**Kick-off: tube-handling arm for our laboratory carts**

Our laboratories move plastic tubes by hand from a waiting row to a finished rack. We want a six-axis collaborative arm with a parallel gripper, on the top of our own cart. We run these stations ourselves and pay for every repair, so a site technician must be able to exchange one joint within an hour, from a small stock of spares.

- **Volume and cost:** 600 a year, at a works cost of about €9,000 each.
- **Handling:** 3 kg at 625 mm, gripper included. Every joint turns at 180°/s and at least 150° either way.
- **Grip:** 130 N, with 50 mm of opening.
- **Tubes:** 107 mm tall, 30 mm across at the top and 31 mm below, open underneath with a 27.3 mm bore. Room for at least 8 waiting and 18 finished.
- **Cart:** its frame takes a 300 × 700 mm top on six M6 threads, in two rows 262 mm apart at 250 mm pitch. The station's fixed parts must stay within 750 mm of width, for doors. Two people lift the complete top, so 35 kg at most.
- **Other mountings:** some arms will move to pedestals with four M8 threads on a 124 mm circle. The tool face follows ISO 9409-1-50-4-M6, with an eight-pin M8 connector beside it for other tools.
- **Supply:** the cart's controller gives 48 V, limited to 20 A, and a CAN bus. It also has 24 V at 2 A and RS-485 for the gripper. Average use is 150 W.
- **Surroundings:** staff work alongside without a fence. The arm must stop on contact, and staff must be able to guide it by hand to teach it. The arm needs IP54; the gripper works in the dry.
- **Power loss:** with the arm at rest, the tool face may sag 30 mm at most.

Materials, processes and suppliers are open.

**Design reasoning**

**What the load asks of each joint**

1. **The shoulder decides the drive.** I estimate 3.2 kg for a large joint, 1.5 kg for a wrist joint, 0.6 kg for the upper arm, 0.9 kg for elbow and forearm, and 0.3 kg for the tool end. Stretched out, J2 carries 9.81 × (0.6×0.133 + 3.2×0.266 + 0.9×0.394 + 3.0×0.5225 + 1.8×0.625 + 3×0.625) = 57 N m. With the wrist turned so that the load hangs farthest out, I estimate 63 N m. J3 carries about 26 N m. J4 carries about 8 N m, with 2 kg in the fingers and a 1 kg gripper.

2. **Two joint sizes, three of each.** Six different joints would mean six sets of tools and spares. One large size throughout adds 1.7 kg at each wrist joint, or 28 N m at J2: 85 N m in all, against a 64 N m rating. One small size gives 12 N m, too little for J2 and J3. So J1 to J3 share a module with a 101.5 mm barrel, and J4 to J6 one of 77 mm.

3. **Reach.** J2 to J3 is 266 mm, J3 to J4 256.5 mm and the wrist step 102.5 mm, which makes 625 mm.

**A drive with a hole through it**

4. **Strain wave reducer and frameless motor.** A planetary gearbox with 5 arcmin of play would give 0.9 mm at full reach from J2 alone. The strain wave unit is short, hollow and brings its own crossed roller bearing. With its case fixed it turns 101:1, so 180°/s is 3,030 rpm at the motor. The large motor gives 1.05 × 101 × 0.6 = 64 N m continuously at the poorest expected efficiency. The small one gives 0.2 × 101 × 0.6 = 12 N m. Peaks are 107 and 36 N m.

5. **Bearings.** The front motor bearing is held both ways against the wave generator's thrust. The rear one floats under a wave washer.

6. **Wires through the middle.** A 10 × 8 mm steel tube turns with the output and carries power and bus. Slit rubber bushes, drawn tight by cable ties, grip the wires at both ends, so they twist only between the two. The tube also turns the output's encoder ring, so both encoders are read by one board at the rear.

**Holding the arm when the power goes**

7. **A pin and a six-armed star.** A spring pushes a pin between the arms of a star on the motor shaft; a solenoid withdraws it. The star can turn at most 60° before it is caught, or 0.59° at the joint. Summed over J2 to J5 with levers of 662, 396, 139 and 94 mm, that is at most 13 mm at the tool face before every star is caught. Three arms would allow 27 mm, and the slip of J2's lining, at 100 N m, would make that 50.

8. **The star slips.** A rigid catch would put the shock into the gear teeth. A sprung lining slips at 1.12 N m, or 113 N m at the large joint. Over the scatter of spring and friction I estimate that J2, left as it comes, would hold at least 71 N m and stop with 180 at most; the reducer bears 191 for a moment. At 71 N m the tool face would sag about 70 mm, so a shim lies under each spring. Before the hub above the lining is bonded, each large joint's star is turned with a torque wrench, and thicker shims go in until it slips at no less than 1 N m, or 100 at the joint.

**Seams that a technician can open**

9. **Keyhole flanges.** Screws reached from inside would mean dismantling the module. Here ten hexagon screws wait in the socket. Their heads pass keyholes, a 12° twist traps them, and a thin spanner tightens them through the seam. On the large joints, M4 screws bear about 10 × 3.7 kN × 0.16 × 0.041 m = 240 N m by friction. One radial screw clocks the seam. A slide ring and a rubber band close it.

**Links, foot and cart top**

10. **Tubes for the links.** The upper arm is 70 mm across and the forearm 64 mm, with 3 mm walls. Turned ends are bonded in and cross-pinned. At the bored seat the upper arm's wall is 2.5 mm; the 180 N m of a brake stop gives 21 MPa there, and about three times that beside the pin hole.

11. **Aluminium top plate.** At 300 × 700 × 12 mm it weighs 6.8 kg. In steel it would weigh 19.8 kg and take the top past 35 kg.

12. **Tray on one side, rail on the plate.** A second tray opposite the first would make the station 900 mm wide. The tray hangs 300 mm out on the left with 20 pegs. A rail on the plate holds nine.

**A gripper that closes straight**

13. **Two racks on one pinion.** Linkage fingers swing as they close, and a cylinder needs air that the cart lacks. The gear motor gives 3.2 N m, so each rack gets 3.2 / 2 / 0.0072 = 222 N. I estimate that guide friction of 0.2 leaves 130 N at the pads. Hardened racks slide between greased bronze liners.

14. **Its cable runs outside.** The bushes are filled by the arm's four wires, and a separate cable lets another tool go on without opening a joint. It runs in a 25 mm conduit, held by a clamp on the upper arm and a hat on the last joint. The hat also carries the hand-guiding button.

**How the pieces are made**

- **Housings:** die-cast A380. Sharing gives 1,800 of each size a year, which carries the tools; milling them all from solid would work against the cost aim. The shape needs draft and three open mouths for the cores.
- **Foot and elbow:** gravity die-cast A356, since there are only 600 of each. The elbow needs a sand core.
- **Link tubes:** drawn 6061, bored at the ends.
- **Bearing plates, hubs and gripper bodies:** turned or milled 6061. The output flanges are 7075.
- **Motor shafts, brake pins and pinion:** turned 42CrMo4. The brake stars are laser-cut C45.
- **Caps, pegs, wire guards and conduit holders:** injection moulded.
- **Tray and rail:** acetal plate with laser-cut outlines and milled holes.
- **Bought:** reducers, motors, bearings, seals, solenoids, encoder rings, gear motor, connectors and slotted profiles.

**Order of assembly**

1. Bond in the stator, then fit the rear plate and the shaft with its bearings.
2. Add reducer, output flange and wire tube.
3. From the rear, fit the brake and shim its spring, then add encoders and drive board. Thread the wires and tie their bushes.
4. Dowel and bolt down the foot, then couple outward joint by joint.
5. Connect the wires, then fit the caps.
6. Add gripper, conduit, tray and rail.

For an exchange, the technician removes the caps, disconnects the wires, opens the seams on both sides and twists the joint out. Power terminals have no key, so red and black must be checked. Swapped, they could burst a board's capacitors, so every board on the 48 V must get a circuit that blocks a reversed supply, yet lets braking current flow back to the controller; its heat has to be worked out.

**Check against the brief**

- **3 kg at 625 mm:** to be tested. On estimated masses J2 needs 57 N m stretched out and 63 in the worst wrist pose, against 64. That is too close for guesses: the joints must be weighed and the sum redone.
- **180°/s:** to be tested under load; beside staff, the speed cap may hold the arm below it, and J2 to J5 probably have to stay below it for their brake pins to catch. That would miss the brief: the brake needs a stronger spring and solenoid, or the buyer must accept less speed, which is still to be asked. **Travel:** the joints themselves turn 175° either way, limited by the controller without hard stops. Whether the outside conduit follows J1 to J5 that far is to be tested.
- **Grip 130 N:** to be tested, as it depends on friction. **Opening 50 mm:** met, as each finger travels 25 mm.
- **Tubes:** met, 9 waiting against 8 and 19 finished against 18; the 27 mm pegs leave 0.3 mm in the bore. The tray's far corner peg is out of reach with the gripper upright: it asks 529 mm from J2 to J4, and the two links give 522.5. Open fingers pass neighbouring tubes on the tray with under 2 mm, so the arm's placing has to be tested.
- **Cart pattern, pedestal, tool face and connector:** met, with six M6 holes at 262 × 250 mm, four for M8 on 124 mm, four M6 threads on 50 mm round a 31.5 mm pilot, and an eight-pin M8. Still open is the cart's frame: the tray's carrier reaches 80 mm in under the plate and would hit a rail running along there. The buyer must say, or the carrier must change.
- **Width:** met, about 670 mm of 750 over the conduit.
- **35 kg:** estimated at 27 kg; the drawn volumes suggest nearly 30. To be weighed.
- **Supply:** voltages and buses met; the terminals bear 24 A against the 20 A limit. The 150 W average is to be tested. The gripper's motor alone takes 2 A and peaks at 2.4, so its board must hold the draw within the 24 V supply's 2 A; the grip left has to be worked out.
- **Contact stop:** to be tested. It relies on motor current, without torque sensors, which saves cost but senses less finely. The controller therefore caps the arm's speed, at a value that keeps measured contact forces within ISO/TS 15066, which may lengthen the cycle. The pads could pinch a finger with 158 N if their guides run easily, against 140 N in that standard, so the gripper's current must be limited by measured force. **Hand guiding:** button fitted; to be tested.
- **IP54:** to be tested on the arm. The gripper's slots are open.
- **Sag:** to be tested, at about 27 mm in the worst case. The stars may turn for 13 mm before they are caught. J2's lining then slips to absorb the fall. Every large joint, since each can serve as J2, is shimmed to slip at no less than 100 N m, which adds 63 / (100 − 63) × 6.9 = 12 mm. The other linings slip too, for about 2 mm. A tenth more load makes it 31 mm, past the limit, so the shimmed torque has to be set from weighed masses and the sag measured. Also to be tested is whether the pin catches in the narrow gaps at full speed, a worn lining keeps that torque, the spring bears the 0.65 mm of extra shim that the weakest lining and spring need, and the tighter spring keeps a stop within the reducer's 191 N m. The catch is doubtful: at 180°/s a gap passes in 1.7 ms, in which the spring's 0.7 N lifts the 6 g of pin and plunger by only 0.2 mm, so a falling arm may skip past its pins. The speed cap must therefore also stay below the speed at which a loaded, falling arm is caught in the test.
- **One-hour exchange:** to be tested. Two joint sizes keep the stock small.
- **€9,000:** not costed, which must be done before release. Shared castings, tube links and current sensing serve it.

Protection against a swapped 48 V is missed: the boards in the model below still lack their blocking circuit. No arm may be released to work beside staff until that circuit is in, the gripper's current is limited by measured force, the speed cap is set from measured forces and from the speed at which the pins catch, and circuit, cap and brake stars have passed their tests.

design.py (build123d, millimetres) builds the pieces and their assembly, and ends with product, the parts list, where each made piece names the folder of its shop programs. Its other words: bodies: what moves as one, the first standing still; joins: how the copies of a body hold; joints: a tree, each at 0 in the pose drawn; stops: copies that meet at the end of a range; couples: gears, screws, belts and cables; springs: their two ends; cables: drawn only; order: each copy with the way it comes from, and how far; show: about six seconds of the product at work; stands: false if it is held, hung or bolted down; mounted: what a wall, door or bench holds; yearly: how many are made in a year; spec: the ratings, loads, sizes and flows of such a product; drives: what moves each axis; tools: tool points with their payload. Part 1 of 4:

FILE: design.py
"""Six-axis collaborative arm, 3 kg at 625 mm, with a parallel gripper and its conduit, on the top plate of its cart."""

from collections import defaultdict
from functools import cache
from math import acos, atan, atan2, cos, degrees, hypot, pi, radians, sin, sqrt, tan

from build123d import *


# ---- Axes and pose
SHOULDER_HEIGHT = 157
UPPER_ARM = 266
FOREARM = 256.5
WRIST_SIDE = 119  # J5 beside J1
WRIST_STEP = 102.5
TOOL_FACE = 94
TRAVEL = 175  # each way from the upright zero pose
SPEED = 180
RATIO = 100
ZERO_HEADING = 90  # at zero the shoulder points away from the foot's socket
POSE = {"J1": 50, "J2": 27, "J3": 61, "J4": 0, "J5": 90, "J6": -138}  # at J6's zero the gripper's cable hangs almost unwound

# ---- Threads, fits and stock
PITCH = {2: 0.4, 2.5: 0.45, 3: 0.5, 4: 0.7, 5: 0.8, 6: 1, 8: 1.25}
CLEAR = {2: 2.4, 2.5: 2.9, 3: 3.4, 4: 4.5, 5: 5.5, 6: 6.6, 8: 9}
HEAD = {2: 3.8, 2.5: 4.5, 3: 5.5, 4: 7, 5: 8.5, 6: 10, 8: 13}
WASHER = {3: (7, 0.5), 4: (9, 0.8)}  # outside, thickness
BEARINGS = {6704: (20, 22.2, 27, 4), 6802: (15, 17.9, 24, 5), 6804: (20, 23.8, 32, 7), 6805: (25, 28.8, 37, 7)}  # bore, inner ring, outside, width
SLIP = 0.04  # off a spigot
PRESS = 0.01  # on a bearing journal
BOND = 0.1  # for adhesive, on the diameter
LEAD = 0.3  # lead-in chamfer
SHUT_OFF = 5  # the lean of steel that shuts on steel in a mould
DIE_STOCK = 0.5
CAST_STOCK = 1.5
# Blind threads: size, and how far the screw enters
PLATE_THREAD, BOARD_THREAD, ADAPTER_THREAD, TOOL_THREAD = (3, 7), (2.5, 4.4), (2.5, 4), (6, 6.5)
GRIP_THREAD, COVER_THREAD, FINGER_THREAD, CARRIER_THREAD, PIN_ENGAGED = (5, 6), (3, 7), (2.5, 5), (4, 6), 4
GLAND_THREAD, BEAM_THREAD = (8, 6), (8, 15)
TOOL_SUNK, TONGUE_SUNK, FINGER_SUNK, PEG_SUNK, CUBE_SUNK = 6.5, 3, 5, 3.2, 28  # counterbores' depths

# ---- What both sizes of joint module share
RIM_SLANT, RIM_BEAD, RIM_BEAD_WIDTH, STEP, STEP_SLOPE = 15, 0.4, 5, 0.7, 22
SEAM_ANGLES = [side * a for side in (1, -1) for a in range(30, 151, 30)]
TWIST = 12  # from a keyhole's eye to its screw
LAND = 1  # under each edge of the slide ring
RING_WALL, RING_SLIT = 1.2, 1.2
SEAM_PLAY = 0.1  # off a keyhole flange
BAND_STRETCH, BAND_LIP = 0.5, 0.3  # under size on the slide ring, and into the rim that the lip runs on
LIP_FLAT, LIP_LENGTH = 0.25, 1.5
RIB_DRAFT, CORE_DRAFT, POCKET_DRAFT = 1.2, 1.5, 1.8
SLEEVE_WALL, BARREL_RIB, BRANCH_RIB = 3, 5.4, 2
WELL_D, WINDOW_WIDTH = 24, 10
CAP_WALL, CAP_DRAFT, CAP_SKIRT, SKIRT_DRAFT, CAP_BEAD, CAP_POCKET = 2, 1.5, 1.5, 0.6, 3.5, 3
CROWN_INSET, CROWN_STEP, FACET_WIDTH, FACET_SLOPE = 3, 2, 15, 17
SKIRT_PLAY, SKIRT_WALL = 0.4, 1.3
FOAM, GASKET = 2, 1.35  # closed-cell EPDM: as cut, and as squeezed
HUB_D, HUB_THICK, HUB_BOSS, HUB_LENGTH, HUB_PCD, HUB_SCREWS = 24, 2.5, 13, 8.5, 18, 6
TUBE_D, TUBE_BORE, TUBE_PRESS, TUBE_SEAT, TUBE_HOLE = 10, 8, 0.03, 0.8, 2  # ground, between a shoulder in each hub
BUSH_D, BUSH_LIP, BUSH_NECK, BUSH_HEIGHT, BUSH_BORE = 10, 1, 6.5, 3, 4.5
BUSH_HOLE, BUSH_BEAD, BUSH_SLIT, BUSH_SQUEEZE = (7.6, 6.5), (7.9, 1.2), 1, 0.1  # the oblong hole that keeps it from turning
TIE_WIDTH, TIE_THICK, TIE_HEAD, TIE_SQUEEZE = 1.8, 0.8, 2.8, 0.4
SHAFT_BORE, TAIL_D, TAIL_FLATS = 11, 15, 13.6
SEAL_WIDTH, CAM_PILOT, BEARING_DIP = 4, 1.5, 3.5
CAM_HUB_LENGTH, HUB_SEAL_SUNK, FLANGE_DOWEL, FLANGE_DOWEL_DEPTH = 3.5, 1, 4, 6
RETAINER_THICK, RETAINER_WALL, RETAINER_GROOVE = 0.65, 2.4, (0.5, 0.75)  # spiral ring; its groove's depth and width
SHAFT_RING_THICK, SHAFT_RING_WALL, SHAFT_GROOVES = 1.2, 2, {20: 19, 25: 23.9}  # spiral rings in the grooves of DIN 471 20 x 1.2 and 25 x 1.2
PLATE_THICK, PLATE_SPIGOT, SPIGOT_WALL, BEARING_WALL = 9, 2, 1.25, 4
# Heights above the rear plate's face
BEARING_TOP, WAVE_GAP = -4, 1
STAR_AT, STAR_THICK, STAR_TIP, STAR_HUB, STAR_ARMS, STAR_ARM = 5.5, 2, 51, 36, 6, 6
CLUTCH_D, LINING, CLUTCH_SPRING, CLUTCH_SHIM = 24, 1, 2, 0.3
CLUTCH_AT, MOTOR_HUB_AT = STAR_AT - CLUTCH_SPRING - CLUTCH_SHIM, STAR_AT + STAR_THICK + LINING
CIRCLIP_AT, CIRCLIP_THICK, CIRCLIP_GROOVE, CIRCLIP_WALL = 11.4, 1, 14.3, 1.4  # a spiral ring in the groove of DIN 471 15 x 1
MOTOR_HUB_D, SHAFT_END, OUTPUT_GRUB, OUTPUT_NECK, TUBE_END = 38, 14, 21, 14.6, 23.5
TAIL_BEARING, TAIL_BEARING_AT, TAIL_PLAY, OUTPUT_SKIRT = 6704, 11.7, 0.01, 18  # between the two encoder hubs
TRACK_AT, TRACK_THICK, MOTOR_TRACK, OUTPUT_TRACK = 17.2, 1.5, (30, 44), (15.5, 29)
MOTOR_READER_R, OUTPUT_READER_R = 18.4, 11.25  # midway between each ring's two tracks, 0.4 above them
ENCODER_AT, ENCODER_THICK, ENCODER_D, ENCODER_HOLE = 20, 1, 45, 15.4
BOARD_AT, BOARD_THICK = 26, 1.6
HUB_FLOOR = BOARD_THICK  # the same wire bush fits both
BOARD_TOP = BOARD_AT + BOARD_THICK
# Connectors: pitch of the poles, length, width and height
PLUGS = {"Power terminal": (5, 8, 10.4, 10), "Bus header": (2, 7, 6, 6.5), "Motor plug": (3, 6, 10, 9), "Brake plug": (1.5, 5, 6.5, 6), "Signal plug": (1, 5, 10, 3),
         "Encoder header": (1, 5, 10, 1.5), "Encoder socket": (1, 5, 10, 3.5), "Gripper plug": (1.25, 6, 14.5, 5), "Supply plug": (2, 7, 10, 6.5)}
TERMINAL_POLES, TERMINAL_PIN, TERMINAL_ENTRY = [(4, -2.5), (4, 2.5)], 1.6, 5.8
BUS_PLUG, BUS_PROUD, BUS_ENTRY = (6.5, 4.8, 4), 1.5, 3.9  # 6.3 across its corners: it passes the bushes' holes and the wire tube
# The nets of the harness's connectors, from pole 1 on; boards and wires both follow this
POLES = {"Power terminal": "+48V GND", "Bus header": "CANH CANL"}
TOOL_POLES = {"Motor plug": "+48V - GND", "Brake plug": "CANH - CANL"}
STACK_TONGUE = (2, 8, 2.3)
RAIL_AMPS = 20  # the controller's limit on the 48 V
POST = 35
STANDOFF_R, STANDOFF_ANGLES = 29, (40, 140, 270)
BRAKE_R, BRAKE_ANGLE, BRAKE_STROKE, BRAKE_PIN, BRAKE_COLLAR, BRAKE_SPRING = 28.5, 105, 2.5, 5, 10, 3.2
PLUNGER_BORE, PIN_PLAY, PIN_FILLET, GUIDE_D, GUIDE_LENGTH = 3, 0.04, 0.5, 8, 12  # the guide is a bush DIN 179 A 5 x 12
SOLENOID_AT, SOLENOID_HEIGHT, SOLENOID_FEET = 9, 13, [(0, -10), (0, 10)]
LEAD_ANGLE, BRAKE_LEAD_ANGLE, LEAD_SLOT, WIRE_NOTCH = 245, 160, 7, 11
GUARD_WALL, GUARD_FLOOR, GUARD_CHUTE, GUARD_SCREW_R, GUARD_SCREW_ANGLES = 1.5, (15, 26), (27, 34), 20, (275, 345)  # floor and chutes: inner and outer radius
GUARD_CHUTES = [(0, WIRE_NOTCH, 19), (LEAD_ANGLE, LEAD_SLOT, 11)]  # angle, width and height

# ---- Foot, links and tool end
FOOT_D, FOOT_WALL, FOOT_TOP, FOOT_PCD, FOOT_LUG, SCALLOP_D, SPOT_FACE = 140, 5, 18, 124, 10, 18, 14
SOCKET_Z, SOCKET_SQUARE, SOCKET_HOLES, SOCKET_BORE, PAD_WALL, PAD_STOCK = 24, 32, 25, 22, 6, 2.2
SOCKET_GASKET = 0.8  # 1 mm sheet, as squeezed
FOOT_DOWEL, FOOT_DOWEL_LENGTH, FOOT_DOWEL_PCD, FOOT_DOWEL_ANGLE, FOOT_DOWEL_DEPTH = 5, 12, 130, 53, 6
UPPER_TUBE, FOREARM_TUBE, LINK_WALL = 70, 64, 3
FITTING_COLLAR, FITTING_LAP = 3, 22
RATING_PLATE, RATING_PLATE_AT, RATING_PLATE_ANGLE = (70, 35, 0.3), 37, 180
LAP_WALL, LINK_PIN, LINK_PIN_LENGTH = 2.5, 4, 6
ELBOW_REACH, ELBOW_WALL = 57, 4.5
ADAPTER_HEIGHT, ADAPTER_BORE, ADAPTER_PCD, ADAPTER_SCREWS = 9.5, 44, 62, 12
NOSE_D, NOSE_HEIGHT, TOOL_PCD, TOOL_PILOT, TOOL_PILOT_DEPTH, DOWEL = 63, 6, 50, 31.5, 6, 6  # ISO 9409-1-50-4-M6
DOWEL_ANGLE, DOWEL_DEPTH = 67.5, 6
TOOL_CAVITY, TOOL_LEDGE, TOOL_WELL, TOOL_BOARD_D, TOOL_BOARD_PCD = 52, 24.5, 36, 50, 43
TOOL_FLOOR = TOOL_LEDGE + 4.5  # room for the parts under the board
CONNECTOR_Z, FRONT = 19.5, 90  # FRONT: the side of connector and lamp, from the fingers' line
GRIPPER_TURN = 180  # the fingers' line, from the locating screw

# ---- Gripper
GRIP_D, GRIP_WAIST, GRIP_FLATS, STROKE = 75, 50, 59, 50
COUPLING_SKIRT, COUPLING_FLOOR, COUPLING_TOP, COUPLING_PILOT, COUPLING_BORE, GLAND_Z, GLAND_WAY = 3, 10.5, 12, 71, 32, 5.3, 6
GRIP_PCD, GRIP_SEAT, GRIP_SCALLOP, LAMP_Z, LAMP_D, LAMP_DEPTH, LAMP_HOLE_DEPTH = 62, 30, 10, 16, 5, 12, 16
GRIP_CAVITY, GRIP_LEDGE, GRIP_BORE, GRIP_BOARD_D, GRIP_BOARD_PCD = 48, 18, 34, 47, 40
COUPLING_RELIEF, COUPLING_RELIEF_Z = 42, COUPLING_FLOOR - 1  # room for the board's plugs
INDEX_PIN, INDEX_DEPTH, RIBBON_R, RIBBON_WAY = 3, 5, 14.5, 14
# Where a pilot centres two pieces, one diamond pin clocks them. Its shank is pressed into one up to the shoulder, and its head is captive in a blind hole of the other
FLANGE_SHANK, DOWEL_SHANK, INDEX_SHANK, PIN_NOSE, PIN_END_ROOM = 3, 4, 2, 1.5, 0.3
DIAMOND_PINS = {"Flange dowel": (FLANGE_SHANK, FLANGE_DOWEL, FLANGE_DOWEL_DEPTH), "Dowel": (DOWEL_SHANK, DOWEL, DOWEL_DEPTH + 1), "Index pin": (INDEX_SHANK, INDEX_PIN, INDEX_DEPTH + 1)}
GRIP_SPLIT, GRIP_SPIGOT, GRIP_LAP, WAIST_SCREW_Z, WAIST_SUNK = 61, 40, 12, 66, 3
HEAD_TOP, COVER_THICK, COVER_SCREWS = 104, 4, (20, 44)
GEARBOX, FLAT_MOTOR, MOTOR_BRAKE = (28, 35), (32, 17), (26, 14)  # diameter and length of the gear motor's three parts
GEARMOTOR_FACE, GEARMOTOR_PILOT, GEARMOTOR_PCD, GEARMOTOR_SHAFT, SPIGOT_END = 87, 16, 23, 6, 89.5
MODULE, TEETH, BACKLASH, PINION_NECK, PINION_HUB, PINION_WIDTH, PINION_WAY = 0.8, 18, 0.06, 12, 5, 8, 17
PITCH_R = MODULE * TEETH / 2
RACK_LENGTH, RACK_BACK, RACK_HEIGHT, RACK_POCKET, RACK_CORNER, RACK_PLAY, LINER = 40, 16, 9, 66, 2.5, 0.08, 1
RACK_END = RACK_LENGTH / 2 + STROKE / 4
RACK_LIFT, LINER_EARS, LINER_SCREWS, LINER_THREAD = 0.1, (28, 52), 52, (2.5, 5)
POCKET_FLOOR = HEAD_TOP - RACK_HEIGHT - RACK_LIFT - 2 * LINER
TONGUE_END, TONGUE_LENGTH, TONGUE_WIDTH, TONGUE_HEIGHT, TONGUE_SCREWS = 30.5, 13, 5.5, 7.5, (21.5, 27.5)
RACK_SHOULDER, TONGUE_LAP = 2, 2  # under the guide cover, and in the finger holder
TONGUE_Y = RACK_BACK - RACK_SHOULDER - TONGUE_WIDTH / 2
HOLDER_X, HOLDER_HEIGHT = (18, 25.5, 36), 10
FINGER_WIDTH, FINGER_THICK, FINGER_LENGTH, FINGER_CRANK, FINGER_SCREWS = 14, 7, 41, 3.5, 7
PAD_THICK, PAD_LENGTH, GRIP_DEPTH = 1, 18, 138
FINGER_X = STROKE / 2 + PAD_THICK + FINGER_CRANK + FINGER_THICK / 2

# ---- Conduit and its holders
CONDUIT_D, CONDUIT_LIP, CONDUIT_SEAT, EYE_D, HOLDER_WALL, MOULD_DRAFT = 25, 23, 11, 34, 2.5, 1
HAT_D, HAT_WALL_HEIGHT, HAT_HEIGHT, HAT_REACH, HAT_ANGLE, HAT_EYE_D, HAT_EYE, HAT_SEAT, BUTTON_D = 72, 17, 27, 54, 138, 33, 23, 2, 12
CLAMP_D, CLAMP_LENGTH, CLAMP_AT, CLAMP_REACH, CLAMP_ANGLE, CLAMP_GAP = 93, 44, 142, 79, 92, 1
CLAMP_SCREWS, CLAMP_EAR, CLAMP_EYE = (83, 18), 3, 36
HOLDER_FILLET = HOLDER_WALL / 2  # in the corners between walls
HEAD_POCKET = 6.5  # at the seat of an M3 head, DIN 974
HAT_BOSS, BRACKET_BOSS, STRAP_BOSS, CLAMP_POCKET, CLAMP_MOUTH = 10, 10, 6, 4, 6.8

# ---- Table top: left, right, front and back, from J1
TABLE, TABLE_THICK, TABLE_SCREW = (-157, 143, -590, 110), 12, 20
TABLE_CHAMFER = 0.5
TABLE_SCREW_EDGE, TABLE_SCREW_Y, CABLE_HOLE_AT, CABLE_HOLE_D = 19, (0, -250, -500), (-2, -192), 44
TRAY, TRAY_THICK, PROFILE, CUBE_WALL, END_PLATE, END_PLATE_DROP = (-457, -157, -498, -234), 10, 40, 10, 3, 15
CARRIER_THICK, CARRIER_INSET, CARRIER_OUT, CARRIER_IN, CARRIER_TONGUE, CARRIER_EDGE = 8, 13, 140, 80, 210, 12  # under the tray and under the table
PEG_FIRST, PEG_PITCH, PEG_GRID = (-404, -297), (50, 47), (5, 4)
PEG_D, PEG_TOP, PEG_HEIGHT, PEG_FLUTES, FLUTE_D, FLUTE_DEPTH = 27, 24, 20, 12, 8, 0.6
PEG_WALL, PEG_PIN, PEG_PIN_LENGTH, PEG_HOLE = 2, 7, 2, 3.8
RAIL_X, RAIL_WIDTH, RAIL_THICK, RAIL_FIRST, RAIL_PITCH, RAIL_PEGS, RAIL_TUBES = 122, 30, 12, -555, 43, 9, 4
WORK_D, WORK_HEIGHT, WORK_LID, WORK_FACET, WORK_FACET_SLOPE = 30, 107, 62, 25, 7


class Module:
    """Sizes of a joint module. Z is its axis, with the output below and the cap above; X is the branch."""

    def __init__(self, name, **sizes):
        self.name = name
        vars(self).update(sizes)
        self.pilot = self.seam - 4
        self.recess = self.flange - LAND
        self.rim = self.front + self.ring + self.gap + LAND  # to the rim of the socket that the output stands in
        self.face = self.rim + self.recess
        self.output_face = self.front + self.ring + 0.5
        self.floor = self.branch - self.recess
        self.inside = int(self.barrel) - 6
        self.plate = self.inside - 2
        self.spigot = self.stator - 2
        self.deck = self.seat + PLATE_THICK
        self.top = self.deck + POST + CAP_WALL + CAP_POCKET
        self.stack_end = self.stack_at + self.stack
        self.bearing_at = self.gear_back - BEARING_DIP
        self.cam_at = -self.output_face + 3.5
        self.shaft_at = self.cam_at + self.cam_width - CAM_PILOT
        self.journal = BEARINGS[self.front_bearing][0]
        self.cam_pcd = (self.journal + SHAFT_BORE) / 2
        self.wire_r = self.inside / 2 - 3.5
        self.rib_angles = [(k + 0.5) * 360 / self.ribs for k in range(self.ribs)]
        self.plate_points = [((self.plate / 2 - 4) * cos(radians(a)), (self.plate / 2 - 4) * sin(radians(a))) for a in self.plate_angles]
        self.pin_z = LAND - self.flange / 2
        self.mid_ring = self.seam_pcd / 2 - self.screw - 1.5
        self.tube_length = self.face + self.deck + TUBE_END - HUB_FLOOR
        self.eye = WASHER[self.screw][0] + 0.5
        self.lap = self.link - 2 * LAP_WALL
        self.flare = 2 * LAND + self.gap + FITTING_COLLAR + (self.seam - self.link) / 2 + 4
        self.rim_plane = Plane((0, 0, self.rear), x_dir=(cos(radians(RIM_SLANT)), 0, sin(radians(RIM_SLANT))), z_dir=(-sin(radians(RIM_SLANT)), 0, cos(radians(RIM_SLANT))))
        self.socket = Plane((self.branch, 0, 0), x_dir=(0, 0, 1), z_dir=(1, 0, 0))


LARGE = Module(
    "Large", barrel=101.5, seam=98, front=55, rear=42, branch=64.5, blend=5, step=(36, 54), link=UPPER_TUBE, post_r=42, post_angles=(45, 135, 225, 315),
    ring=4.5, gap=4.5, flange=6, neck=70, seam_pcd=82, screw=4, screw_rib=6.6, screw_length=14, pin=3, link_pin_angle=0,
    size=20, gear=90, gear_pcd=84, ribs=12, gear_screw=35, gear_sunk=5.2, gear_back=-31, race=73, roller=4, spline=52, output_pcd=62, cam_width=8, cam_screw=3,
    shoulder=-27, stator=70, air_gap=42, rotor_bore=22, stack_at=-23, stack=35, winding=4, slots=18, poles=16,
    front_bearing=6805, rear_bearing=6804, seal=33, boss=44, seat=17, plate_angles=(75, 165, 255, 345), board=88,
    flange_angles=range(0, 360, 30), dowel_angles=(45,), cam_hub=28, hub_seal=35,
    rated=64, peak=107)
SMALL = Module(
    "Small", barrel=77, seam=74, front=48, rear=32, branch=45.5, blend=4.5, step=(27, 44), link=FOREARM_TUBE, post_r=30.5, post_angles=(60, 180, 300),
    ring=4.5, gap=3.5, flange=4.5, neck=50, seam_pcd=60, screw=3, screw_rib=6, screw_length=10, pin=2.5, board=68, output_pcd=44, flange_angles=[a for a in range(0, 360, 30) if a % 90],
    size=14, gear=70, gear_pcd=64, ribs=8, gear_screw=30, gear_sunk=3.2, gear_back=-29.5, race=54, roller=3, spline=37, cam_width=6.5, cam_screw=2,
    shoulder=-26.5, stator=50, air_gap=30, rotor_bore=17, stack_at=-19, stack=22, winding=5, slots=12, poles=10,
    front_bearing=6804, rear_bearing=6802, seal=28, boss=33.8, seat=9, plate_angles=(22.5, 157.5, 202.5, 337.5), link_pin_angle=225,
    dowel_angles=(), cam_hub=22, hub_seal=28,
    rated=12, peak=36)

FOOT_HEIGHT = SHOULDER_HEIGHT - LARGE.rim
ELBOW_DEPTH = LARGE.branch + WRIST_STEP - WRIST_SIDE  # from the elbow's large rim to the forearm's axis
UPPER_SPAN = UPPER_ARM - 2 * LARGE.branch
FOREARM_SPAN = FOREARM - ELBOW_REACH - SMALL.branch
TOOL_LENGTH = TOOL_FACE - SMALL.rim
FOOT_SOCKET = Plane((0, 0, FOOT_HEIGHT), x_dir=(0, 1, 0), z_dir=(0, 0, 1))
FOOT_PAD = Plane((0, -FOOT_D / 2, SOCKET_Z), x_dir=(1, 0, 0), z_dir=(0, -1, 0))
ELBOW_SOCKETS = {LARGE: Plane((0, 0, ELBOW_DEPTH), x_dir=(0, -1, 0), z_dir=(0, 0, 1)), SMALL: Plane((ELBOW_REACH, 0, 0), x_dir=(0, -1, 0), z_dir=(1, 0, 0))}
TOOL_SOCKET = Plane((0, 0, 0), x_dir=(cos(radians(GRIPPER_TURN)), -sin(radians(GRIPPER_TURN)), 0), z_dir=(0, 0, -1))

UP = (Align.CENTER, Align.CENTER, Align.MIN)
DOWN = (Align.CENTER, Align.CENTER, Align.MAX)
CUT = Mode.SUBTRACT
BREAK = (chamfer, LEAD)


# ---- Features that many pieces use
def polar(radius, angle):
    return radius * cos(radians(angle)), radius * sin(radians(angle))


def bolt_circle(pcd, count, start=0):
    return [polar(pcd / 2, start + k * 360 / count) for k in range(count)]


def at_angles(radius, angles):
    return [polar(radius, angle) for angle in angles]


def corners(width, height):
    return [(x * width / 2, y * height / 2) for x, y in ((1, 1), (-1, 1), (-1, -1), (1, -1))]


def level(z):
    return Plane.XY.offset(z)


def radial(radius, angle, z):
    """A plane on a round face, looking outward."""
    return Plane((*polar(radius, angle), z), x_dir=(0, 0, 1), z_dir=(*polar(1, angle), 0))


def spots(plane, points=((0, 0),), flip=False):
    """Places on a plane; flipped, they look the other way."""
    return [plane.location * Pos(x, y) * Rot(180 * flip, 0, 0) for x, y in points]


def half_section(*points):
    """Half a section about Z, from (diameter, z) or (diameter, z, chamfer or fillet, size)."""
    with BuildSketch(Plane.XZ) as half:
        Polygon(*[(d / 2, z) for d, z, *_ in points], align=None)
        for d, z, *edge in points:
            if edge:
                edge[0](half.vertices().sort_by_distance((d / 2, z, 0))[0], edge[1])
    return half.sketch


def drill(places, d, depth):
    with Locations(*places):
        Cylinder(d / 2, depth, align=DOWN, mode=CUT)


def thread_depth(d, engaged):
    return engaged + 1.6 * PITCH[d]


def core_depth(d, engaged):
    return thread_depth(d, engaged) + 1.6 * PITCH[d]


def stepped_hole(places, *steps):
    with BuildPart() as hole:
        for d, depth in steps:
            Cylinder(d / 2, depth, align=DOWN)
    with Locations(*places):
        add(hole.part, mode=CUT)


def tap(places, d, engaged):
    """Blind threads for screws that enter so far."""
    stepped_hole(places, (d, thread_depth(d, engaged)), (d - PITCH[d], core_depth(d, engaged)))


def counterbore(places, d, sunk, depth):
    stepped_hole(places, (HEAD[d] + 0.5, sunk), (CLEAR[d], depth))


def countersink(places, d, depth):
    drill(places, CLEAR[d], depth)
    with Locations(*places):
        Cone(d / 2, 1.12 * d, 0.62 * d, align=DOWN, mode=CUT)


def seam_points(m):
    return at_angles(m.seam_pcd / 2, SEAM_ANGLES)


def seam_socket(m, plane, through=0):
    """The recess that takes a keyhole flange, its ten threads, and the notch of the locating screw."""
    with Locations(plane):
        Cylinder(m.pilot / 2, m.recess, align=DOWN, mode=CUT)
        Cone(m.pilot / 2, m.pilot / 2 + LEAD, LEAD, align=DOWN, mode=CUT)
        with Locations((m.seam / 2 - 1, 0, m.pin_z - m.pin / 2 - 0.1)):
            Box(4, m.pin + 0.1, m.flange, align=UP, mode=CUT)
    places = spots(plane.offset(-m.recess), seam_points(m))
    if through:
        drill(places, m.screw, through)
    else:
        tap(places, m.screw, m.screw_length - m.flange)


def keyhole(m):
    with BuildSketch() as hole:
        eye = polar(m.seam_pcd / 2, TWIST)
        SlotCenterPoint((Vector(eye) + Vector(m.seam_pcd / 2, 0)) / 2, eye, CLEAR[m.screw])
        with Locations(eye):
            Circle(m.eye / 2)
    return hole.sketch


def seam_keyholes(m):
    """Keyholes and the locating screw's thread in a flange whose socket's rim is at z = 0."""
    for angle in SEAM_ANGLES:
        extrude(Pos(0, 0, -m.recess) * Rot(0, 0, angle) * keyhole(m), m.flange, mode=CUT)
    tap(spots(radial(m.pilot / 2, 0, m.pin_z)), m.pin, PIN_ENGAGED)


def cell(inner, outer, angle, rib, corner):
    """The pocket between two rings and two radial ribs, about +X."""
    with BuildSketch() as pocket:
        with PolarLocations(0, 1, 180):
            Circle(outer)
            Circle(inner, mode=CUT)
        apex = rib / 2 / sin(radians(angle / 2))
        x, y = polar(2 * outer, angle / 2)
        Polygon((apex, 0), (apex + x, -y), (apex + x, y), align=None, mode=Mode.INTERSECT)
        fillet([v for v in pocket.vertices() if abs(v.Y) > 0.1], corner)
    return pocket.sketch


def cored(outline, depth, angle):
    with BuildPart() as core:
        for z in (0, depth):
            with BuildSketch(level(z)):
                add(outline)
                if z:
                    offset(amount=-z * tan(radians(angle)))
        loft(ruled=True)
    return core.part


def notch(width, height, angle):
    """A round-ended notch that is open toward +X and widens upward."""
    top = width / 2 + height * tan(radians(angle))
    with BuildPart() as room:
        with BuildSketch(Plane.YZ):
            Polygon((-width / 2, 0), (width / 2, 0), (top, height), (-top, height), align=None)
        extrude(amount=width + 6)
        with BuildSketch(Plane.YZ):
            Polygon((0, 0), (width / 2, 0), (top, height), (0, height), align=None)
        revolve(revolution_arc=180)
    return room.part


def make_ring(bore, outside, height):
    with BuildPart() as ring:
        Cylinder(outside / 2, height, align=UP)
        Cylinder(bore / 2, height, align=UP, mode=CUT)
    return ring.part


# ---- Joint housing
@cache
def housing_skin(m):
    """Barrel and branch with their blend, the slanted rear rim with its bead, and the arched step near the output."""
    slope, mean = tan(radians(STEP_SLOPE)), m.barrel / 2 - STEP / 2
    with BuildPart() as arch:
        for z in (-m.front - 2, -m.step[0] + 4):
            with BuildSketch(level(z)):
                Ellipse(mean + (z + m.step[1]) * slope, mean + (z + m.step[0]) * slope)
        loft(ruled=True)
    with BuildPart() as step:
        sunk, end = m.barrel - 2 * STEP, -m.step[0] + 3
        revolve(half_section((m.seam, -m.front - 1), (m.barrel + 1, -m.front - 1), (m.barrel + 1, end), (sunk, end), (sunk, 9 - m.front, fillet, 50)))
        add(arch.part, mode=CUT)
    with BuildPart() as bead:
        Cylinder(m.barrel / 2 + RIM_BEAD, 2 * m.top, rotation=(0, 0, 180))
        split(bisect_by=m.rim_plane.offset(-RIM_BEAD_WIDTH), keep=Keep.TOP)
        chamfer(bead.edges().filter_by(GeomType.ELLIPSE), 2 * RIM_BEAD)
    with BuildPart() as skin:
        Cylinder(m.barrel / 2, 2 * m.top, rotation=(0, 0, 180))
        with Locations(m.socket.offset(DIE_STOCK)):
            Cylinder(m.seam / 2, m.branch, align=DOWN)
        fillet(skin.edges().filter_by(GeomType.BSPLINE), m.blend)
        add(bead.part)
        split(bisect_by=m.rim_plane, keep=Keep.BOTTOM)
        split(bisect_by=level(-m.front - DIE_STOCK), keep=Keep.TOP)
        add(step.part, mode=CUT)
    return skin.part


@cache
def front_core(m):
    # The seats of reducer, stator and rear plate as cast
    points, z = [(0, -m.front - DIE_STOCK)], -m.front - DIE_STOCK
    for d, end in ((m.gear, m.shoulder - DIE_STOCK), (m.stator, m.stack_end - DIE_STOCK), (m.spigot - 1, m.seat + DIE_STOCK)):
        points += [(d - DIE_STOCK, z), (d - DIE_STOCK - 2 * (end - z) * tan(radians(CORE_DRAFT)), end)]
        z = end
    with BuildPart() as core:
        revolve(half_section(*points, (0, z)))
    return core.part


@cache
def rear_core(m):
    """The room under the cap, and the pockets between the stator's sleeve and the barrel."""
    z = m.seat + DIE_STOCK
    pocket = cell(m.stator / 2 + SLEEVE_WALL, m.inside / 2 - 0.2, 360 / m.ribs, BARREL_RIB, 2.5)
    with BuildPart() as core:
        revolve(half_section((0, z), (m.inside, z), (m.inside + 2 * (m.top - z) * tan(radians(CORE_DRAFT)), m.top), (0, m.top)))
        with Locations((0, 0, z)), PolarLocations(0, m.ribs):
            add(cored(pocket, z - m.shoulder - SLEEVE_WALL, RIB_DRAFT), rotation=(180, 0, 0))
    return core.part


@cache
def branch_core(m):
    """The branch's recess as cast: two rings of pockets, the well in the middle and the wire opening."""
    floor = Plane((m.floor + DIE_STOCK, 0, 0), x_dir=(0, 0, 1), z_dir=(-1, 0, 0))
    outer = cell(m.mid_ring + BRANCH_RIB, m.pilot / 2 - 1.2, 30, m.screw_rib, 2.2)
    inner = cell(WELL_D / 2 + BRANCH_RIB, m.mid_ring, 30, BRANCH_RIB, 1.8)
    double = cell(WELL_D / 2 + BRANCH_RIB, m.mid_ring, 60, BRANCH_RIB, 1.8)
    with BuildPart() as core:
        with BuildSketch(floor):
            Circle(WELL_D / 2)
        extrude(amount=0.2 * m.seam, taper=POCKET_DRAFT)
        with Locations(floor):
            add(cored(double, 0.2 * m.seam, POCKET_DRAFT))
            with PolarLocations(0, 10, 45, 300):
                add(cored(inner, 0.26 * m.seam, POCKET_DRAFT))
            with PolarLocations(0, 12, 15):
                add(cored(outer, 0.34 * m.seam, POCKET_DRAFT))
        Cylinder(m.barrel / 2 + 0.5, 2 * m.top, rotation=(0, 0, 180), mode=CUT)
        with BuildSketch(floor):
            with Locations((m.mid_ring / 2 - 4, 0)):
                RectangleRounded(m.mid_ring + 4, WINDOW_WIDTH + 1, 3)
        extrude(amount=m.floor - m.wire_r + 1, taper=POCKET_DRAFT)
        with Locations(m.socket.offset(DIE_STOCK)):
            Cone(m.pilot / 2 - 0.8, m.pilot / 2 - 0.4, m.recess, align=DOWN)
    return core.part


@cache
def housing_casting(m):
    with BuildPart() as casting:
        add(housing_skin(m))
        for core in (front_core(m), rear_core(m), branch_core(m)):
            add(core, mode=CUT)
    return casting.part


def gear_screw_seat(m):
    return -m.front - m.ring + m.gear_sunk


def gear_screw_engaged(m):
    return gear_screw_seat(m) + m.gear_screw - m.shoulder


def housing(m):
    with BuildPart() as part:
        add(housing_casting(m))
        split(bisect_by=level(-m.front), keep=Keep.TOP)
        split(bisect_by=m.socket, keep=Keep.BOTTOM)
        revolve(half_section(
            (0, -m.front), (m.gear + 2 * LEAD, -m.front), (m.gear, -m.front + LEAD), (m.gear, m.shoulder), (m.stator, m.shoulder, *BREAK), (m.stator, m.stack_end),
            (m.spigot, m.stack_end), (m.spigot, m.seat, *BREAK), (m.plate + 1, m.seat), (m.plate + 1, m.deck), (0, m.deck)), mode=CUT)
        tap(spots(level(m.shoulder), at_angles(m.gear_pcd / 2, m.rib_angles), flip=True), 3, gear_screw_engaged(m))
        tap(spots(level(m.seat), m.plate_points), *PLATE_THREAD)
        seam_socket(m, m.socket)
    return part.part


# ---- Rear cap
def cap_diameter(m, z):
    return m.barrel + 0.6 - 2 * (z - m.rear + 10) * tan(radians(CAP_DRAFT))


@cache
def cap_body(m, inset):
    """The cap's crown, or what lies so far inside it: a raised top on a round shoulder, a sloping facet on each side and a notch for each screw."""
    top, outside = m.top - inset, cap_diameter(m, m.top - CROWN_STEP) - 2 * inset
    shoulder, crown = top - CROWN_STEP, outside - 2 * CROWN_INSET
    with BuildPart() as body:
        revolve(half_section(
            (0, 0), (cap_diameter(m, 0) - 2 * inset, 0), (outside, shoulder, fillet, 1.8 - inset / 2), (crown + 1, shoulder, fillet, 0.5), (crown, top, fillet, 1.2), (0, top)))
        for side in (1, -1):
            up_z, out = polar(1, FACET_SLOPE)
            split(bisect_by=Plane((0, side * (m.barrel / 2 - FACET_WIDTH), top), z_dir=(0, side * out, up_z)), keep=Keep.BOTTOM)
        with Locations((0, 0, top - CAP_POCKET)), PolarLocations(m.post_r, len(m.post_angles), m.post_angles[0]):
            add(notch(6.4 + 2 * inset, CAP_POCKET + 1, 3), mode=CUT)
    return body.part


def cap_skirt(m, d):
    revolve(half_section((0, 0), (d + 2 * m.top * tan(radians(SKIRT_DRAFT)), 0), (d, m.top), (0, m.top)))


@cache
def cap_outside(m):
    with BuildPart() as outside:
        cap_skirt(m, m.barrel + 2 * RIM_BEAD + SKIRT_PLAY + 2 * SKIRT_WALL)
        split(bisect_by=m.rim_plane.offset(CAP_BEAD), keep=Keep.BOTTOM)
        fillet(outside.edges().filter_by(GeomType.ELLIPSE), 1)
        add(cap_body(m, 0))
    return outside.part


@cache
def cap_room(m):
    with BuildPart() as room:
        cap_skirt(m, m.barrel + 2 * RIM_BEAD + SKIRT_PLAY)
        split(bisect_by=m.rim_plane.offset(GASKET), keep=Keep.BOTTOM)
        add(cap_body(m, CAP_WALL))
        with Locations(*spots(level(m.top - CAP_POCKET), at_angles(m.post_r, m.post_angles))):
            Cylinder(CLEAR[3] / 2, CAP_WALL, align=DOWN)
    return room.part


def cap(m):
    with BuildPart() as part:
        add(cap_outside(m))
        split(bisect_by=m.rim_plane.offset(-CAP_SKIRT), keep=Keep.TOP)
        add(cap_room(m), mode=CUT)
    return part.part


def gasket(m):
    with BuildPart() as part:
        with BuildSketch():
            for d, mode in ((m.barrel - 0.6, Mode.ADD), (m.barrel - 7, CUT)):
                Ellipse(d / 2 / cos(radians(RIM_SLANT)), d / 2, mode=mode)
        extrude(amount=FOAM)
    return part.part


# ---- Seam: z = 0 is the socket's rim
def seam_width(m):
    return m.gap + 2 * LAND


def ring_width(m):
    return seam_width(m) - 0.3


def ring_slit(m):
    """Its sides lean, for the key of the mould that forms it."""
    with BuildPart() as slit:
        with BuildSketch(), Locations((-m.pilot / 2, 0)):
            Rectangle(6, RING_SLIT + 2 * ring_width(m) * tan(radians(SHUT_OFF)))
        extrude(amount=ring_width(m), taper=SHUT_OFF)
    return slit.part


def slide_ring(m):
    with BuildPart() as part:
        add(make_ring(m.pilot - SEAM_PLAY, m.pilot + 2 * RING_WALL, ring_width(m)))
        add(ring_slit(m), mode=CUT)
    return part.part


def band(m):
    """It stays with the slide ring and the socket's rim; only its tapered, greased lip rubs, on the reducer's steel flange."""
    bore, tip = m.pilot + 2 * RING_WALL - BAND_STRETCH, seam_width(m) + BAND_LIP
    with BuildPart() as part:
        revolve(half_section((bore, 0), (m.seam, 0, *BREAK), (m.seam, tip - LIP_LENGTH), (bore + 2 * LIP_FLAT, tip), (bore, tip)))
    return part.part


def flange_rim(m):
    return [(m.pilot - SEAM_PLAY, -m.recess, *BREAK), (m.pilot - SEAM_PLAY, LAND), (m.neck, LAND)]


def output_points(m):
    return at_angles(m.output_pcd / 2, m.flange_angles)


def output_dowels(m):
    return at_angles(m.output_pcd / 2, m.dowel_angles)


def output_flange(m):
    """Its collar holds the seal that runs on the wave generator's hub, and shuts the grease off from the hollow shaft."""
    back = m.rim - m.output_face
    floor, collar = back - HUB_SEAL_SUNK, m.hub_seal + 3
    with BuildPart() as part:
        revolve(half_section(
            *flange_rim(m), (m.neck, back, *BREAK), (m.spline - SLIP, back), (m.spline - SLIP, back + 1.5, *BREAK), (collar, back + 1.5), (collar, floor + SEAL_WIDTH),
            (m.hub_seal, floor + SEAL_WIDTH, *BREAK), (m.hub_seal, floor), (HUB_BOSS + 0.4, floor),
            (HUB_BOSS + 0.4, HUB_THICK - m.recess), (HUB_D, HUB_THICK - m.recess), (HUB_D, -m.recess, *BREAK)))
        seam_keyholes(m)
        counterbore(spots(level(-m.recess), output_points(m), flip=True), m.screw, m.screw + 0.2, back + m.recess)
        drill(spots(level(back), bolt_circle(HUB_PCD, HUB_SCREWS, 30)), 2, back + m.recess)
        if m.dowel_angles:
            drill(spots(level(back), output_dowels(m)), FLANGE_SHANK, back + m.recess)
    return part.part


def link_pin_place(m, d, z):
    return radial(d / 2, m.link_pin_angle, z).location


def link_end(m):
    """Keyhole flange, spanner groove, flare and the spigot that is bonded into the link's tube, where a cross pin clocks and keeps it."""
    z = LAND + m.gap
    spigot, bore, end = m.lap - BOND, min(m.neck, m.link - 2 * LINK_WALL) - 7, m.flare + FITTING_LAP
    rise = (m.seam - m.link) / 2
    with BuildPart() as part:
        revolve(half_section(
            *flange_rim(m), (m.neck, z), (m.pilot - SEAM_PLAY, z), (m.pilot - SEAM_PLAY, z + LAND), (m.seam, z + LAND), (m.seam, z + LAND + FITTING_COLLAR, fillet, 2),
            (m.link, z + LAND + FITTING_COLLAR + 0.85 * rise, fillet, 0.8 * rise), (m.link, m.flare), (spigot, m.flare), (spigot, end, chamfer, 0.8),
            (bore, end, chamfer, 0.5), (bore, -m.recess, chamfer, 0.5)))
        seam_keyholes(m)
        drill([link_pin_place(m, m.lap, m.flare + FITTING_LAP / 2)], LINK_PIN, m.lap / 2)
    return part.part


def link_pin_places(m, length):
    return [link_pin_place(m, m.link, z) for z in (FITTING_LAP / 2, length - FITTING_LAP / 2)]


def link_tube(m, span):
    bore, length, seat = m.link - 2 * LINK_WALL, span - 2 * m.flare, FITTING_LAP + 1
    with BuildPart() as part:
        revolve(half_section(
            (m.link, 0), (m.link, length), (m.lap, length, chamfer, 0.5), (m.lap, length - seat), (bore, length - seat), (bore, seat), (m.lap, seat), (m.lap, 0, chamfer, 0.5)))
        drill(link_pin_places(m, length), LINK_PIN, m.link / 2)
    return part.part


def make_upper_arm_tube():
    return link_tube(LARGE, UPPER_SPAN)


def make_forearm_tube():
    return link_tube(SMALL, FOREARM_SPAN)


# ---- Motor shaft, bearing plates, brake and encoder hubs
def cam_screw_engaged(m):
    return 10 - m.cam_width + CAM_PILOT


def circlip_groove(m):
    return m.deck + CIRCLIP_AT - 0.1, m.deck + CIRCLIP_AT + CIRCLIP_THICK


def shaft_ring_groove(m):
    return m.bearing_at - SHAFT_RING_THICK - 0.1, m.bearing_at


def motor_shaft(m, grinding=0):
    """A collar and a retaining ring hold it in its fixed bearing both ways, against the wave generator's thrust."""
    front, rear, clip = BEARINGS[m.front_bearing], BEARINGS[m.rear_bearing], circlip_groove(m)
    ring, groove = shaft_ring_groove(m), SHAFT_GROOVES[m.journal]
    collar, top, end = m.bearing_at + front[3], m.deck + BEARING_TOP, m.deck + SHAFT_END
    journal, rear_journal, tail = front[0] + PRESS + grinding, rear[0] + PRESS + grinding, TAIL_D - SLIP
    with BuildPart() as part:
        revolve(half_section(
            (journal, m.shaft_at, chamfer, 0.5 + grinding / 2), (journal, ring[0]), (groove, ring[0]), (groove, ring[1]), (journal, ring[1]),
            (journal, collar), (m.journal + 3, collar), (m.journal + 3, m.stack_at), (m.rotor_bore - BOND, m.stack_at),
            (m.rotor_bore - BOND, top - rear[3], *BREAK), (rear_journal, top - rear[3]), (rear_journal, top), (tail, top),
            (tail, clip[0]), (CIRCLIP_GROOVE, clip[0]), (CIRCLIP_GROOVE, clip[1]), (tail, clip[1]), (tail, end, *BREAK),
            (SHAFT_BORE, end), (SHAFT_BORE, m.shaft_at)))
        tap(spots(level(m.shaft_at), bolt_circle(m.cam_pcd, 4, 45), flip=True), m.cam_screw, cam_screw_engaged(m))
        with Locations((0, 0, end)), PolarLocations((TAIL_FLATS - SLIP) / 2 + 1, 2, 90):
            Box(2, TAIL_D, SHAFT_END - MOTOR_HUB_AT + LINING, align=DOWN, mode=CUT)
    return part.part


def seal_at(m):
    return m.bearing_at - 2 - SEAL_WIDTH


def retainer_at(m):
    return m.bearing_at + BEARINGS[m.front_bearing][3]


def front_plate(m):
    """Its boss dips into the flexible spline; a shoulder and a retaining ring hold the shaft's fixed bearing both ways."""
    outside, (depth, width) = BEARINGS[m.front_bearing][2], RETAINER_GROOVE
    nose, ring, seat, groove = seal_at(m) - 1.2, retainer_at(m), outside - 2 * PRESS, outside + 2 * depth
    with BuildPart() as part:
        revolve(half_section(
            (m.boss, nose, *BREAK), (m.boss, m.gear_back), (m.gear - SLIP, m.gear_back, *BREAK), (m.gear - SLIP, m.shoulder, *BREAK), (outside + 5, m.shoulder),
            (outside + 5, ring + 2, *BREAK), (seat, ring + 2, *BREAK), (seat, ring + width), (groove, ring + width), (groove, ring), (seat, ring), (seat, m.bearing_at),
            (m.seal, m.bearing_at, *BREAK), (m.seal, seal_at(m)), (m.journal + 2, seal_at(m)), (m.journal + 2, nose)))
        drill(spots(level(m.shoulder), at_angles(m.gear_pcd / 2, m.rib_angles)), CLEAR[3], m.shoulder - m.gear_back)
    return part.part


BRAKE_PLACE = Rot(0, 0, BRAKE_ANGLE) * Pos(BRAKE_R, 0)
GUARD_POINTS = at_angles(GUARD_SCREW_R, GUARD_SCREW_ANGLES)


def solenoid_points():
    return [tuple((BRAKE_PLACE * Pos(*foot)).position)[:2] for foot in SOLENOID_FEET]


def deck_points(m):
    """The rear plate's threads for standoffs, solenoid and, at the wrist, the wire guard."""
    return at_angles(STANDOFF_R, STANDOFF_ANGLES) + solenoid_points() + (GUARD_POINTS if m is SMALL else [])


def wire_ways(m):
    """The rear plate's notch for the harness and its slot for the motor's leads."""
    with BuildSketch() as ways:
        with Locations((m.wire_r + 3.5, 0)):
            RectangleRounded(12, WIRE_NOTCH, 3.2)
        SlotCenterPoint(polar(m.stator / 4 + 11.5, LEAD_ANGLE), polar(m.stator / 4 + 6.5, LEAD_ANGLE), LEAD_SLOT)
    return ways.sketch


def winding_room(m):
    """Inside and outside of the rear plate's recess for the winding's ends, between the bearing's boss and the spigot."""
    return BEARINGS[m.rear_bearing][2] + 2 * BEARING_WALL, m.spigot - 2 * SPIGOT_WALL


def rear_plate(m):
    _, inner, outside, width = BEARINGS[m.rear_bearing]
    mouth, floor, nose = m.deck + BEARING_TOP - width, m.deck + BEARING_TOP + WAVE_GAP, m.seat - PLATE_SPIGOT
    deck, (hub, rim) = level(m.deck), winding_room(m)
    boss = [(hub, mouth), (hub, m.seat)] if mouth < m.seat else []
    with BuildPart() as part:
        revolve(half_section(
            (m.spigot - SLIP, nose, *BREAK), (m.spigot - SLIP, m.seat), (m.plate, m.seat, *BREAK), (m.plate, m.deck, *BREAK), (round(inner) + 2, m.deck, *BREAK),
            (round(inner) + 2, floor), (outside, floor), (outside, mouth, *BREAK), *boss, (rim, m.seat), (rim, nose)))
        extrude(deck * wire_ways(m), nose - m.deck, mode=CUT)
        drill(spots(deck, m.plate_points), CLEAR[3], PLATE_THICK)
        drill(spots(deck, at_angles(m.post_r, m.post_angles)), 3, PLATE_THICK)
        drill(spots(deck, deck_points(m)), 2.5, m.deck - nose)
        drill(spots(deck, [polar(BRAKE_R, BRAKE_ANGLE)]), GUIDE_D, m.deck - nose)
    return part.part


def make_wire_guard():
    """At the wrist, two chutes wall the harness and the motor's leads off from the brake's star; the floor covers the leads' slot under it."""
    (inner, outer), (near, far), outward = GUARD_FLOOR, GUARD_CHUTE, (Align.MIN, Align.CENTER)
    with BuildPart() as part:
        with BuildSketch():
            Circle(outer)
            Polygon((0, 0), *at_angles(2 * outer, (LEAD_ANGLE, 300, 360)), align=None, mode=Mode.INTERSECT)
            for angle, width, _ in GUARD_CHUTES:
                with PolarLocations(inner - 2, 1, angle):
                    Rectangle(near + GUARD_WALL / 2 - inner + 2, width + GUARD_WALL, align=outward)
            Circle(inner, mode=CUT)
            with Locations(*GUARD_POINTS):
                Circle(CLEAR[2.5] / 2, mode=CUT)
        extrude(amount=GUARD_WALL)
        for angle, width, height in GUARD_CHUTES:
            with BuildSketch(), PolarLocations(near, 1, angle):
                Rectangle(far - near, width + 2 * GUARD_WALL, align=outward)
                with Locations((GUARD_WALL, 0)):
                    Rectangle(far - near, width, align=outward, mode=CUT)
            extrude(amount=height, taper=SKIRT_DRAFT)
    return part.part


def make_thrust_collar():
    neck = TAIL_D + 2.6
    with BuildPart() as part:
        revolve(half_section((neck, BEARING_TOP), (neck, CLUTCH_AT - 1.5), (CLUTCH_D, CLUTCH_AT - 1.5), (CLUTCH_D, CLUTCH_AT), (TAIL_D, CLUTCH_AT, *BREAK), (TAIL_D, BEARING_TOP, *BREAK)))
    return part.part


def make_brake_star():
    with BuildPart() as part:
        with BuildSketch() as star:
            with PolarLocations(STAR_TIP / 4, STAR_ARMS, 180 / STAR_ARMS):
                Rectangle(STAR_TIP / 2, STAR_ARM)
            Circle(STAR_HUB / 2)
            fillet([v for v in star.vertices() if abs(v.Y) > 0.1], 1)
            Circle(TAIL_D / 2 + 0.1, mode=CUT)
        extrude(amount=STAR_THICK)
    return part.part


def brake_pin(grinding=0):
    stem, foot, top, tang = BRAKE_PIN - PIN_PLAY + grinding, 0.4 - PLATE_THICK, BRAKE_SPRING + 1.6, PLUNGER_BORE - BOND
    with BuildPart() as part:
        revolve(half_section(
            (0, foot), (stem, foot, chamfer, LEAD + grinding / 2), (stem, BRAKE_SPRING, fillet, PIN_FILLET - grinding / 2), (BRAKE_COLLAR, BRAKE_SPRING), (BRAKE_COLLAR, top),
            (tang, top), (tang, top + 5, *BREAK), (0, top + 5)))
    return part.part

def make_brake_pin():
    return brake_pin()


def motor_hub_blank():
    (bore, outside), seat = MOTOR_TRACK, BEARINGS[TAIL_BEARING][2] - 2 * PRESS
    spigot, nose, rim, pilot = CLUTCH_D - 0.3, MOTOR_HUB_AT - LINING / 2, outside + 1.6, TAIL_FLATS - 0.1
    with BuildPart() as blank:
        revolve(half_section(
            (spigot, nose), (spigot, MOTOR_HUB_AT), (MOTOR_HUB_D, MOTOR_HUB_AT, *BREAK), (MOTOR_HUB_D, TRACK_AT - 3), (rim, TRACK_AT - 3), (rim, TRACK_AT + 1.2),
            (outside + BOND, TRACK_AT + 1.2, *BREAK), (outside + BOND, TRACK_AT), (bore + 0.4, TRACK_AT), (bore + 0.4, TRACK_AT - 1.6), (seat, TRACK_AT - 1.6, *BREAK),
            (seat, TAIL_BEARING_AT), (seat - 1.5, TAIL_BEARING_AT), (seat - 1.5, CIRCLIP_AT), (pilot, CIRCLIP_AT), (pilot, nose)))
    return blank.part


def tail_section():
    with BuildSketch() as section:
        Circle(TAIL_D / 2)
        Rectangle(2 * TAIL_D, TAIL_FLATS, mode=Mode.INTERSECT)
    return section.sketch


def make_motor_encoder_hub():
    """Carries the brake's lining below, and the tail bearing and the encoder's ring above. Two flats take the brake's torque, and the circlip the spring's force."""
    with BuildPart() as part:
        add(motor_hub_blank())
        extrude(tail_section(), CIRCLIP_AT, mode=CUT)
    return part.part


def make_output_encoder_hub():
    """Its skirt is centred by the tail bearing. Its shoulder rests on the wire tube's end, and the set screw's point sits in the tube's cross hole."""
    (bore, outside), journal = OUTPUT_TRACK, BEARINGS[TAIL_BEARING][0] - TAIL_PLAY
    neck, top, under = OUTPUT_NECK, TUBE_END + TUBE_SEAT, TRACK_AT - 1
    with BuildPart() as part:
        revolve(half_section(
            (outside, under), (outside, TRACK_AT), (bore - BOND, TRACK_AT), (bore - BOND, TRACK_AT + 0.8), (neck, TRACK_AT + 1.2), (neck, top, *BREAK),
            (TUBE_BORE, top), (TUBE_BORE, TUBE_END), (TUBE_D + SLIP, TUBE_END), (TUBE_D + SLIP, under - 1, *BREAK),
            (OUTPUT_SKIRT, under - 1), (OUTPUT_SKIRT, TAIL_BEARING_AT + 0.3), (journal, TAIL_BEARING_AT + 0.3, *BREAK), (journal, under)))
        drill(spots(radial(neck / 2, 0, OUTPUT_GRUB)), 2.5, neck / 2)
    return part.part


def tube_hole(m):
    return spots(radial(TUBE_D / 2, 0, m.tube_length - TUBE_END + OUTPUT_GRUB))


def wire_tube(m):
    with BuildPart() as part:
        add(make_ring(TUBE_BORE, TUBE_D, m.tube_length))
        drill(tube_hole(m), TUBE_HOLE, TUBE_D / 2)
    return part.part


def bush_hole(wider=0):
    with BuildSketch() as hole:
        SlotOverall(BUSH_HOLE[0] + wider, BUSH_HOLE[1] + wider)
    return hole.sketch


def make_hub_plate():
    with BuildPart() as part:
        revolve(half_section(
            (HUB_D - SLIP, 0), (HUB_D - SLIP, HUB_THICK, *BREAK), (HUB_BOSS, HUB_THICK), (HUB_BOSS, HUB_LENGTH, *BREAK),
            (TUBE_D - TUBE_PRESS, HUB_LENGTH, *BREAK), (TUBE_D - TUBE_PRESS, HUB_FLOOR), (0, HUB_FLOOR), (0, 0)))
        extrude(bush_hole(), HUB_FLOOR, mode=CUT)
        drill(spots(level(HUB_THICK), bolt_circle(HUB_PCD, HUB_SCREWS, 30)), CLEAR[2], HUB_THICK)
    return part.part


def make_wire_bush():
    """A slit grommet: it is laid round the threaded wires and pushed into its hole, and a tie draws its neck tight on their insulation."""
    bead, end = BUSH_BEAD[0], -HUB_FLOOR - BUSH_BEAD[1]
    with BuildPart() as part:
        revolve(half_section((0, 0), (BUSH_D, 0), (BUSH_D, BUSH_LIP, fillet, 0.5), (BUSH_NECK, BUSH_LIP), (BUSH_NECK, BUSH_HEIGHT), (0, BUSH_HEIGHT)))
        extrude(bush_hole(BUSH_SQUEEZE), -HUB_FLOOR)
        revolve(half_section((0, end), (bead, end, chamfer, 0.7), (bead, -HUB_FLOOR), (0, -HUB_FLOOR)))
        drill(spots(level(BUSH_HEIGHT)), BUSH_BORE, BUSH_HEIGHT - end)
        Box(BUSH_D, BUSH_SLIT, 3 * BUSH_HEIGHT, align=(Align.MAX, Align.CENTER, Align.CENTER), mode=CUT)
    return part.part


# ---- Bare boards
def drive_board(m):
    with BuildPart() as part:
        with BuildSketch():
            Circle(m.board / 2)
            add(bush_hole(), mode=CUT)
            for angle in m.post_angles:
                SlotCenterPoint(polar(m.post_r + 4, angle), polar(m.post_r, angle), 7.6, mode=CUT)
            with Locations((m.wire_r + 3, 0)):
                RectangleRounded(10, 18, 1.5, mode=CUT)
            with Locations(*at_angles(STANDOFF_R, STANDOFF_ANGLES)):
                Circle(1.35, mode=CUT)
        extrude(amount=BOARD_THICK)
        drill([terminal * Pos(*pole) for terminal in connectors(m)["Power terminal"] for pole in TERMINAL_POLES], TERMINAL_PIN, BOARD_THICK)
    return part.part


def make_encoder_board():
    with BuildPart() as part:
        with BuildSketch() as outline:
            Circle(ENCODER_D / 2)
            for angle in STANDOFF_ANGLES:
                SlotCenterPoint(polar(ENCODER_D / 2, angle), polar(STANDOFF_R, angle), 7)
            fillet([v for v in outline.vertices() if abs(v.Y) > 0.1 and Vector(v).length < ENCODER_D / 2 + 0.1], 1.5)
            Circle(ENCODER_HOLE / 2, mode=CUT)
            with Locations(*at_angles(STANDOFF_R, STANDOFF_ANGLES)):
                Circle(1.35, mode=CUT)
        extrude(amount=ENCODER_THICK)
    return part.part


def round_board(d, pcd):
    with BuildPart() as part:
        Cylinder(d / 2, BOARD_THICK, align=UP)
        drill(spots(level(BOARD_THICK), bolt_circle(pcd, 2)), 2.7, BOARD_THICK)
    return part.part


def make_tool_board():
    return round_board(TOOL_BOARD_D, TOOL_BOARD_PCD)


def make_gripper_board():
    with BuildPart() as part:
        add(round_board(GRIP_BOARD_D, GRIP_BOARD_PCD))
        with BuildSketch(), Locations((0, RIBBON_R - 1.5)):
            RectangleRounded(RIBBON_WAY, GRIP_BOARD_D, 1.5, align=(Align.CENTER, Align.MIN))
        extrude(amount=BOARD_THICK, mode=CUT)
    return part.part


# ---- Foot and elbow
FOOT_BOLTS = bolt_circle(FOOT_PCD, 4, 45)
FOOT_DOWELS = bolt_circle(FOOT_DOWEL_PCD, 2, FOOT_DOWEL_ANGLE)


def foot_body(inset, bottom, top):
    """The bell with its four scallops, or what lies so far inside it."""
    with BuildPart() as body:
        low, high = FOOT_D - 2 * inset, LARGE.seam - 2 * inset
        revolve(half_section((0, bottom), (low + 1, bottom), (low - 1, 26, fillet, 50), (high + 0.7, 80, fillet, 30), (high - 0.3, FOOT_HEIGHT + CAST_STOCK), (0, FOOT_HEIGHT + CAST_STOCK)))
        if inset:
            split(bisect_by=level(top), keep=Keep.BOTTOM)
        with Locations((0, 0, bottom if inset else FOOT_LUG + CAST_STOCK)), PolarLocations(FOOT_PCD / 2, 4, 45):
            add(notch(SCALLOP_D + 1.8 * inset, FOOT_HEIGHT, 2), mode=CUT)
    return body.part


@cache
def foot_room():
    with BuildPart() as room:
        add(foot_body(FOOT_WALL, -CAST_STOCK, FOOT_HEIGHT - FOOT_TOP))
        split(bisect_by=Plane((0, PAD_WALL - FOOT_D / 2, 0), z_dir=(0, cos(radians(2)), -sin(radians(2)))), keep=Keep.TOP)
        revolve(half_section(
            (0, 40), (60, 40), (56, FOOT_HEIGHT - LARGE.recess + CAST_STOCK), (0, FOOT_HEIGHT - LARGE.recess + CAST_STOCK)))
    return room.part


@cache
def foot_casting():
    with BuildPart() as casting:
        add(foot_body(0, -CAST_STOCK, FOOT_HEIGHT))
        with BuildSketch(level(-CAST_STOCK)):
            with Locations((0, 10 - FOOT_D / 2 - PAD_STOCK)):
                RectangleRounded(SOCKET_SQUARE + 8, 20, 4)
        extrude(amount=SOCKET_Z + SOCKET_SQUARE / 2 + 3, taper=CORE_DRAFT)
        add(foot_room(), mode=CUT)
        rim = FOOT_HEIGHT + CAST_STOCK
        revolve(half_section((0, rim - LARGE.recess), (LARGE.pilot - 4, rim - LARGE.recess, fillet, 1.5), (LARGE.pilot - 3, rim), (0, rim)), mode=CUT)
    return casting.part


def dowel_slot():
    with BuildSketch() as slot, Locations(FOOT_DOWELS[1]):
        SlotOverall(FOOT_DOWEL + 1, FOOT_DOWEL + SLIP, rotation=FOOT_DOWEL_ANGLE)
    return slot.sketch


def make_foot():
    with BuildPart() as part:
        add(foot_casting())
        split(bisect_by=Plane.XY, keep=Keep.TOP)
        split(bisect_by=FOOT_SOCKET, keep=Keep.BOTTOM)
        split(bisect_by=FOOT_PAD, keep=Keep.BOTTOM)
        seam_socket(LARGE, FOOT_SOCKET)
        drill(spots(level(FOOT_LUG + 3), FOOT_BOLTS), SPOT_FACE, 3)
        drill(spots(level(FOOT_LUG), FOOT_BOLTS), CLEAR[8], FOOT_LUG)
        # A reamed hole and a slot locate the sole on the table's two dowels
        stepped_hole(spots(Plane.XY, FOOT_DOWELS[:1], flip=True), (FOOT_DOWEL, FOOT_DOWEL_DEPTH), (FOOT_DOWEL - 0.2, FOOT_DOWEL_DEPTH + 1))
        extrude(dowel_slot(), FOOT_DOWEL_DEPTH, mode=CUT)
        drill(spots(FOOT_PAD), SOCKET_BORE, 20)
        drill(spots(FOOT_PAD, corners(SOCKET_HOLES, SOCKET_HOLES)), 3, 14)
    return part.part
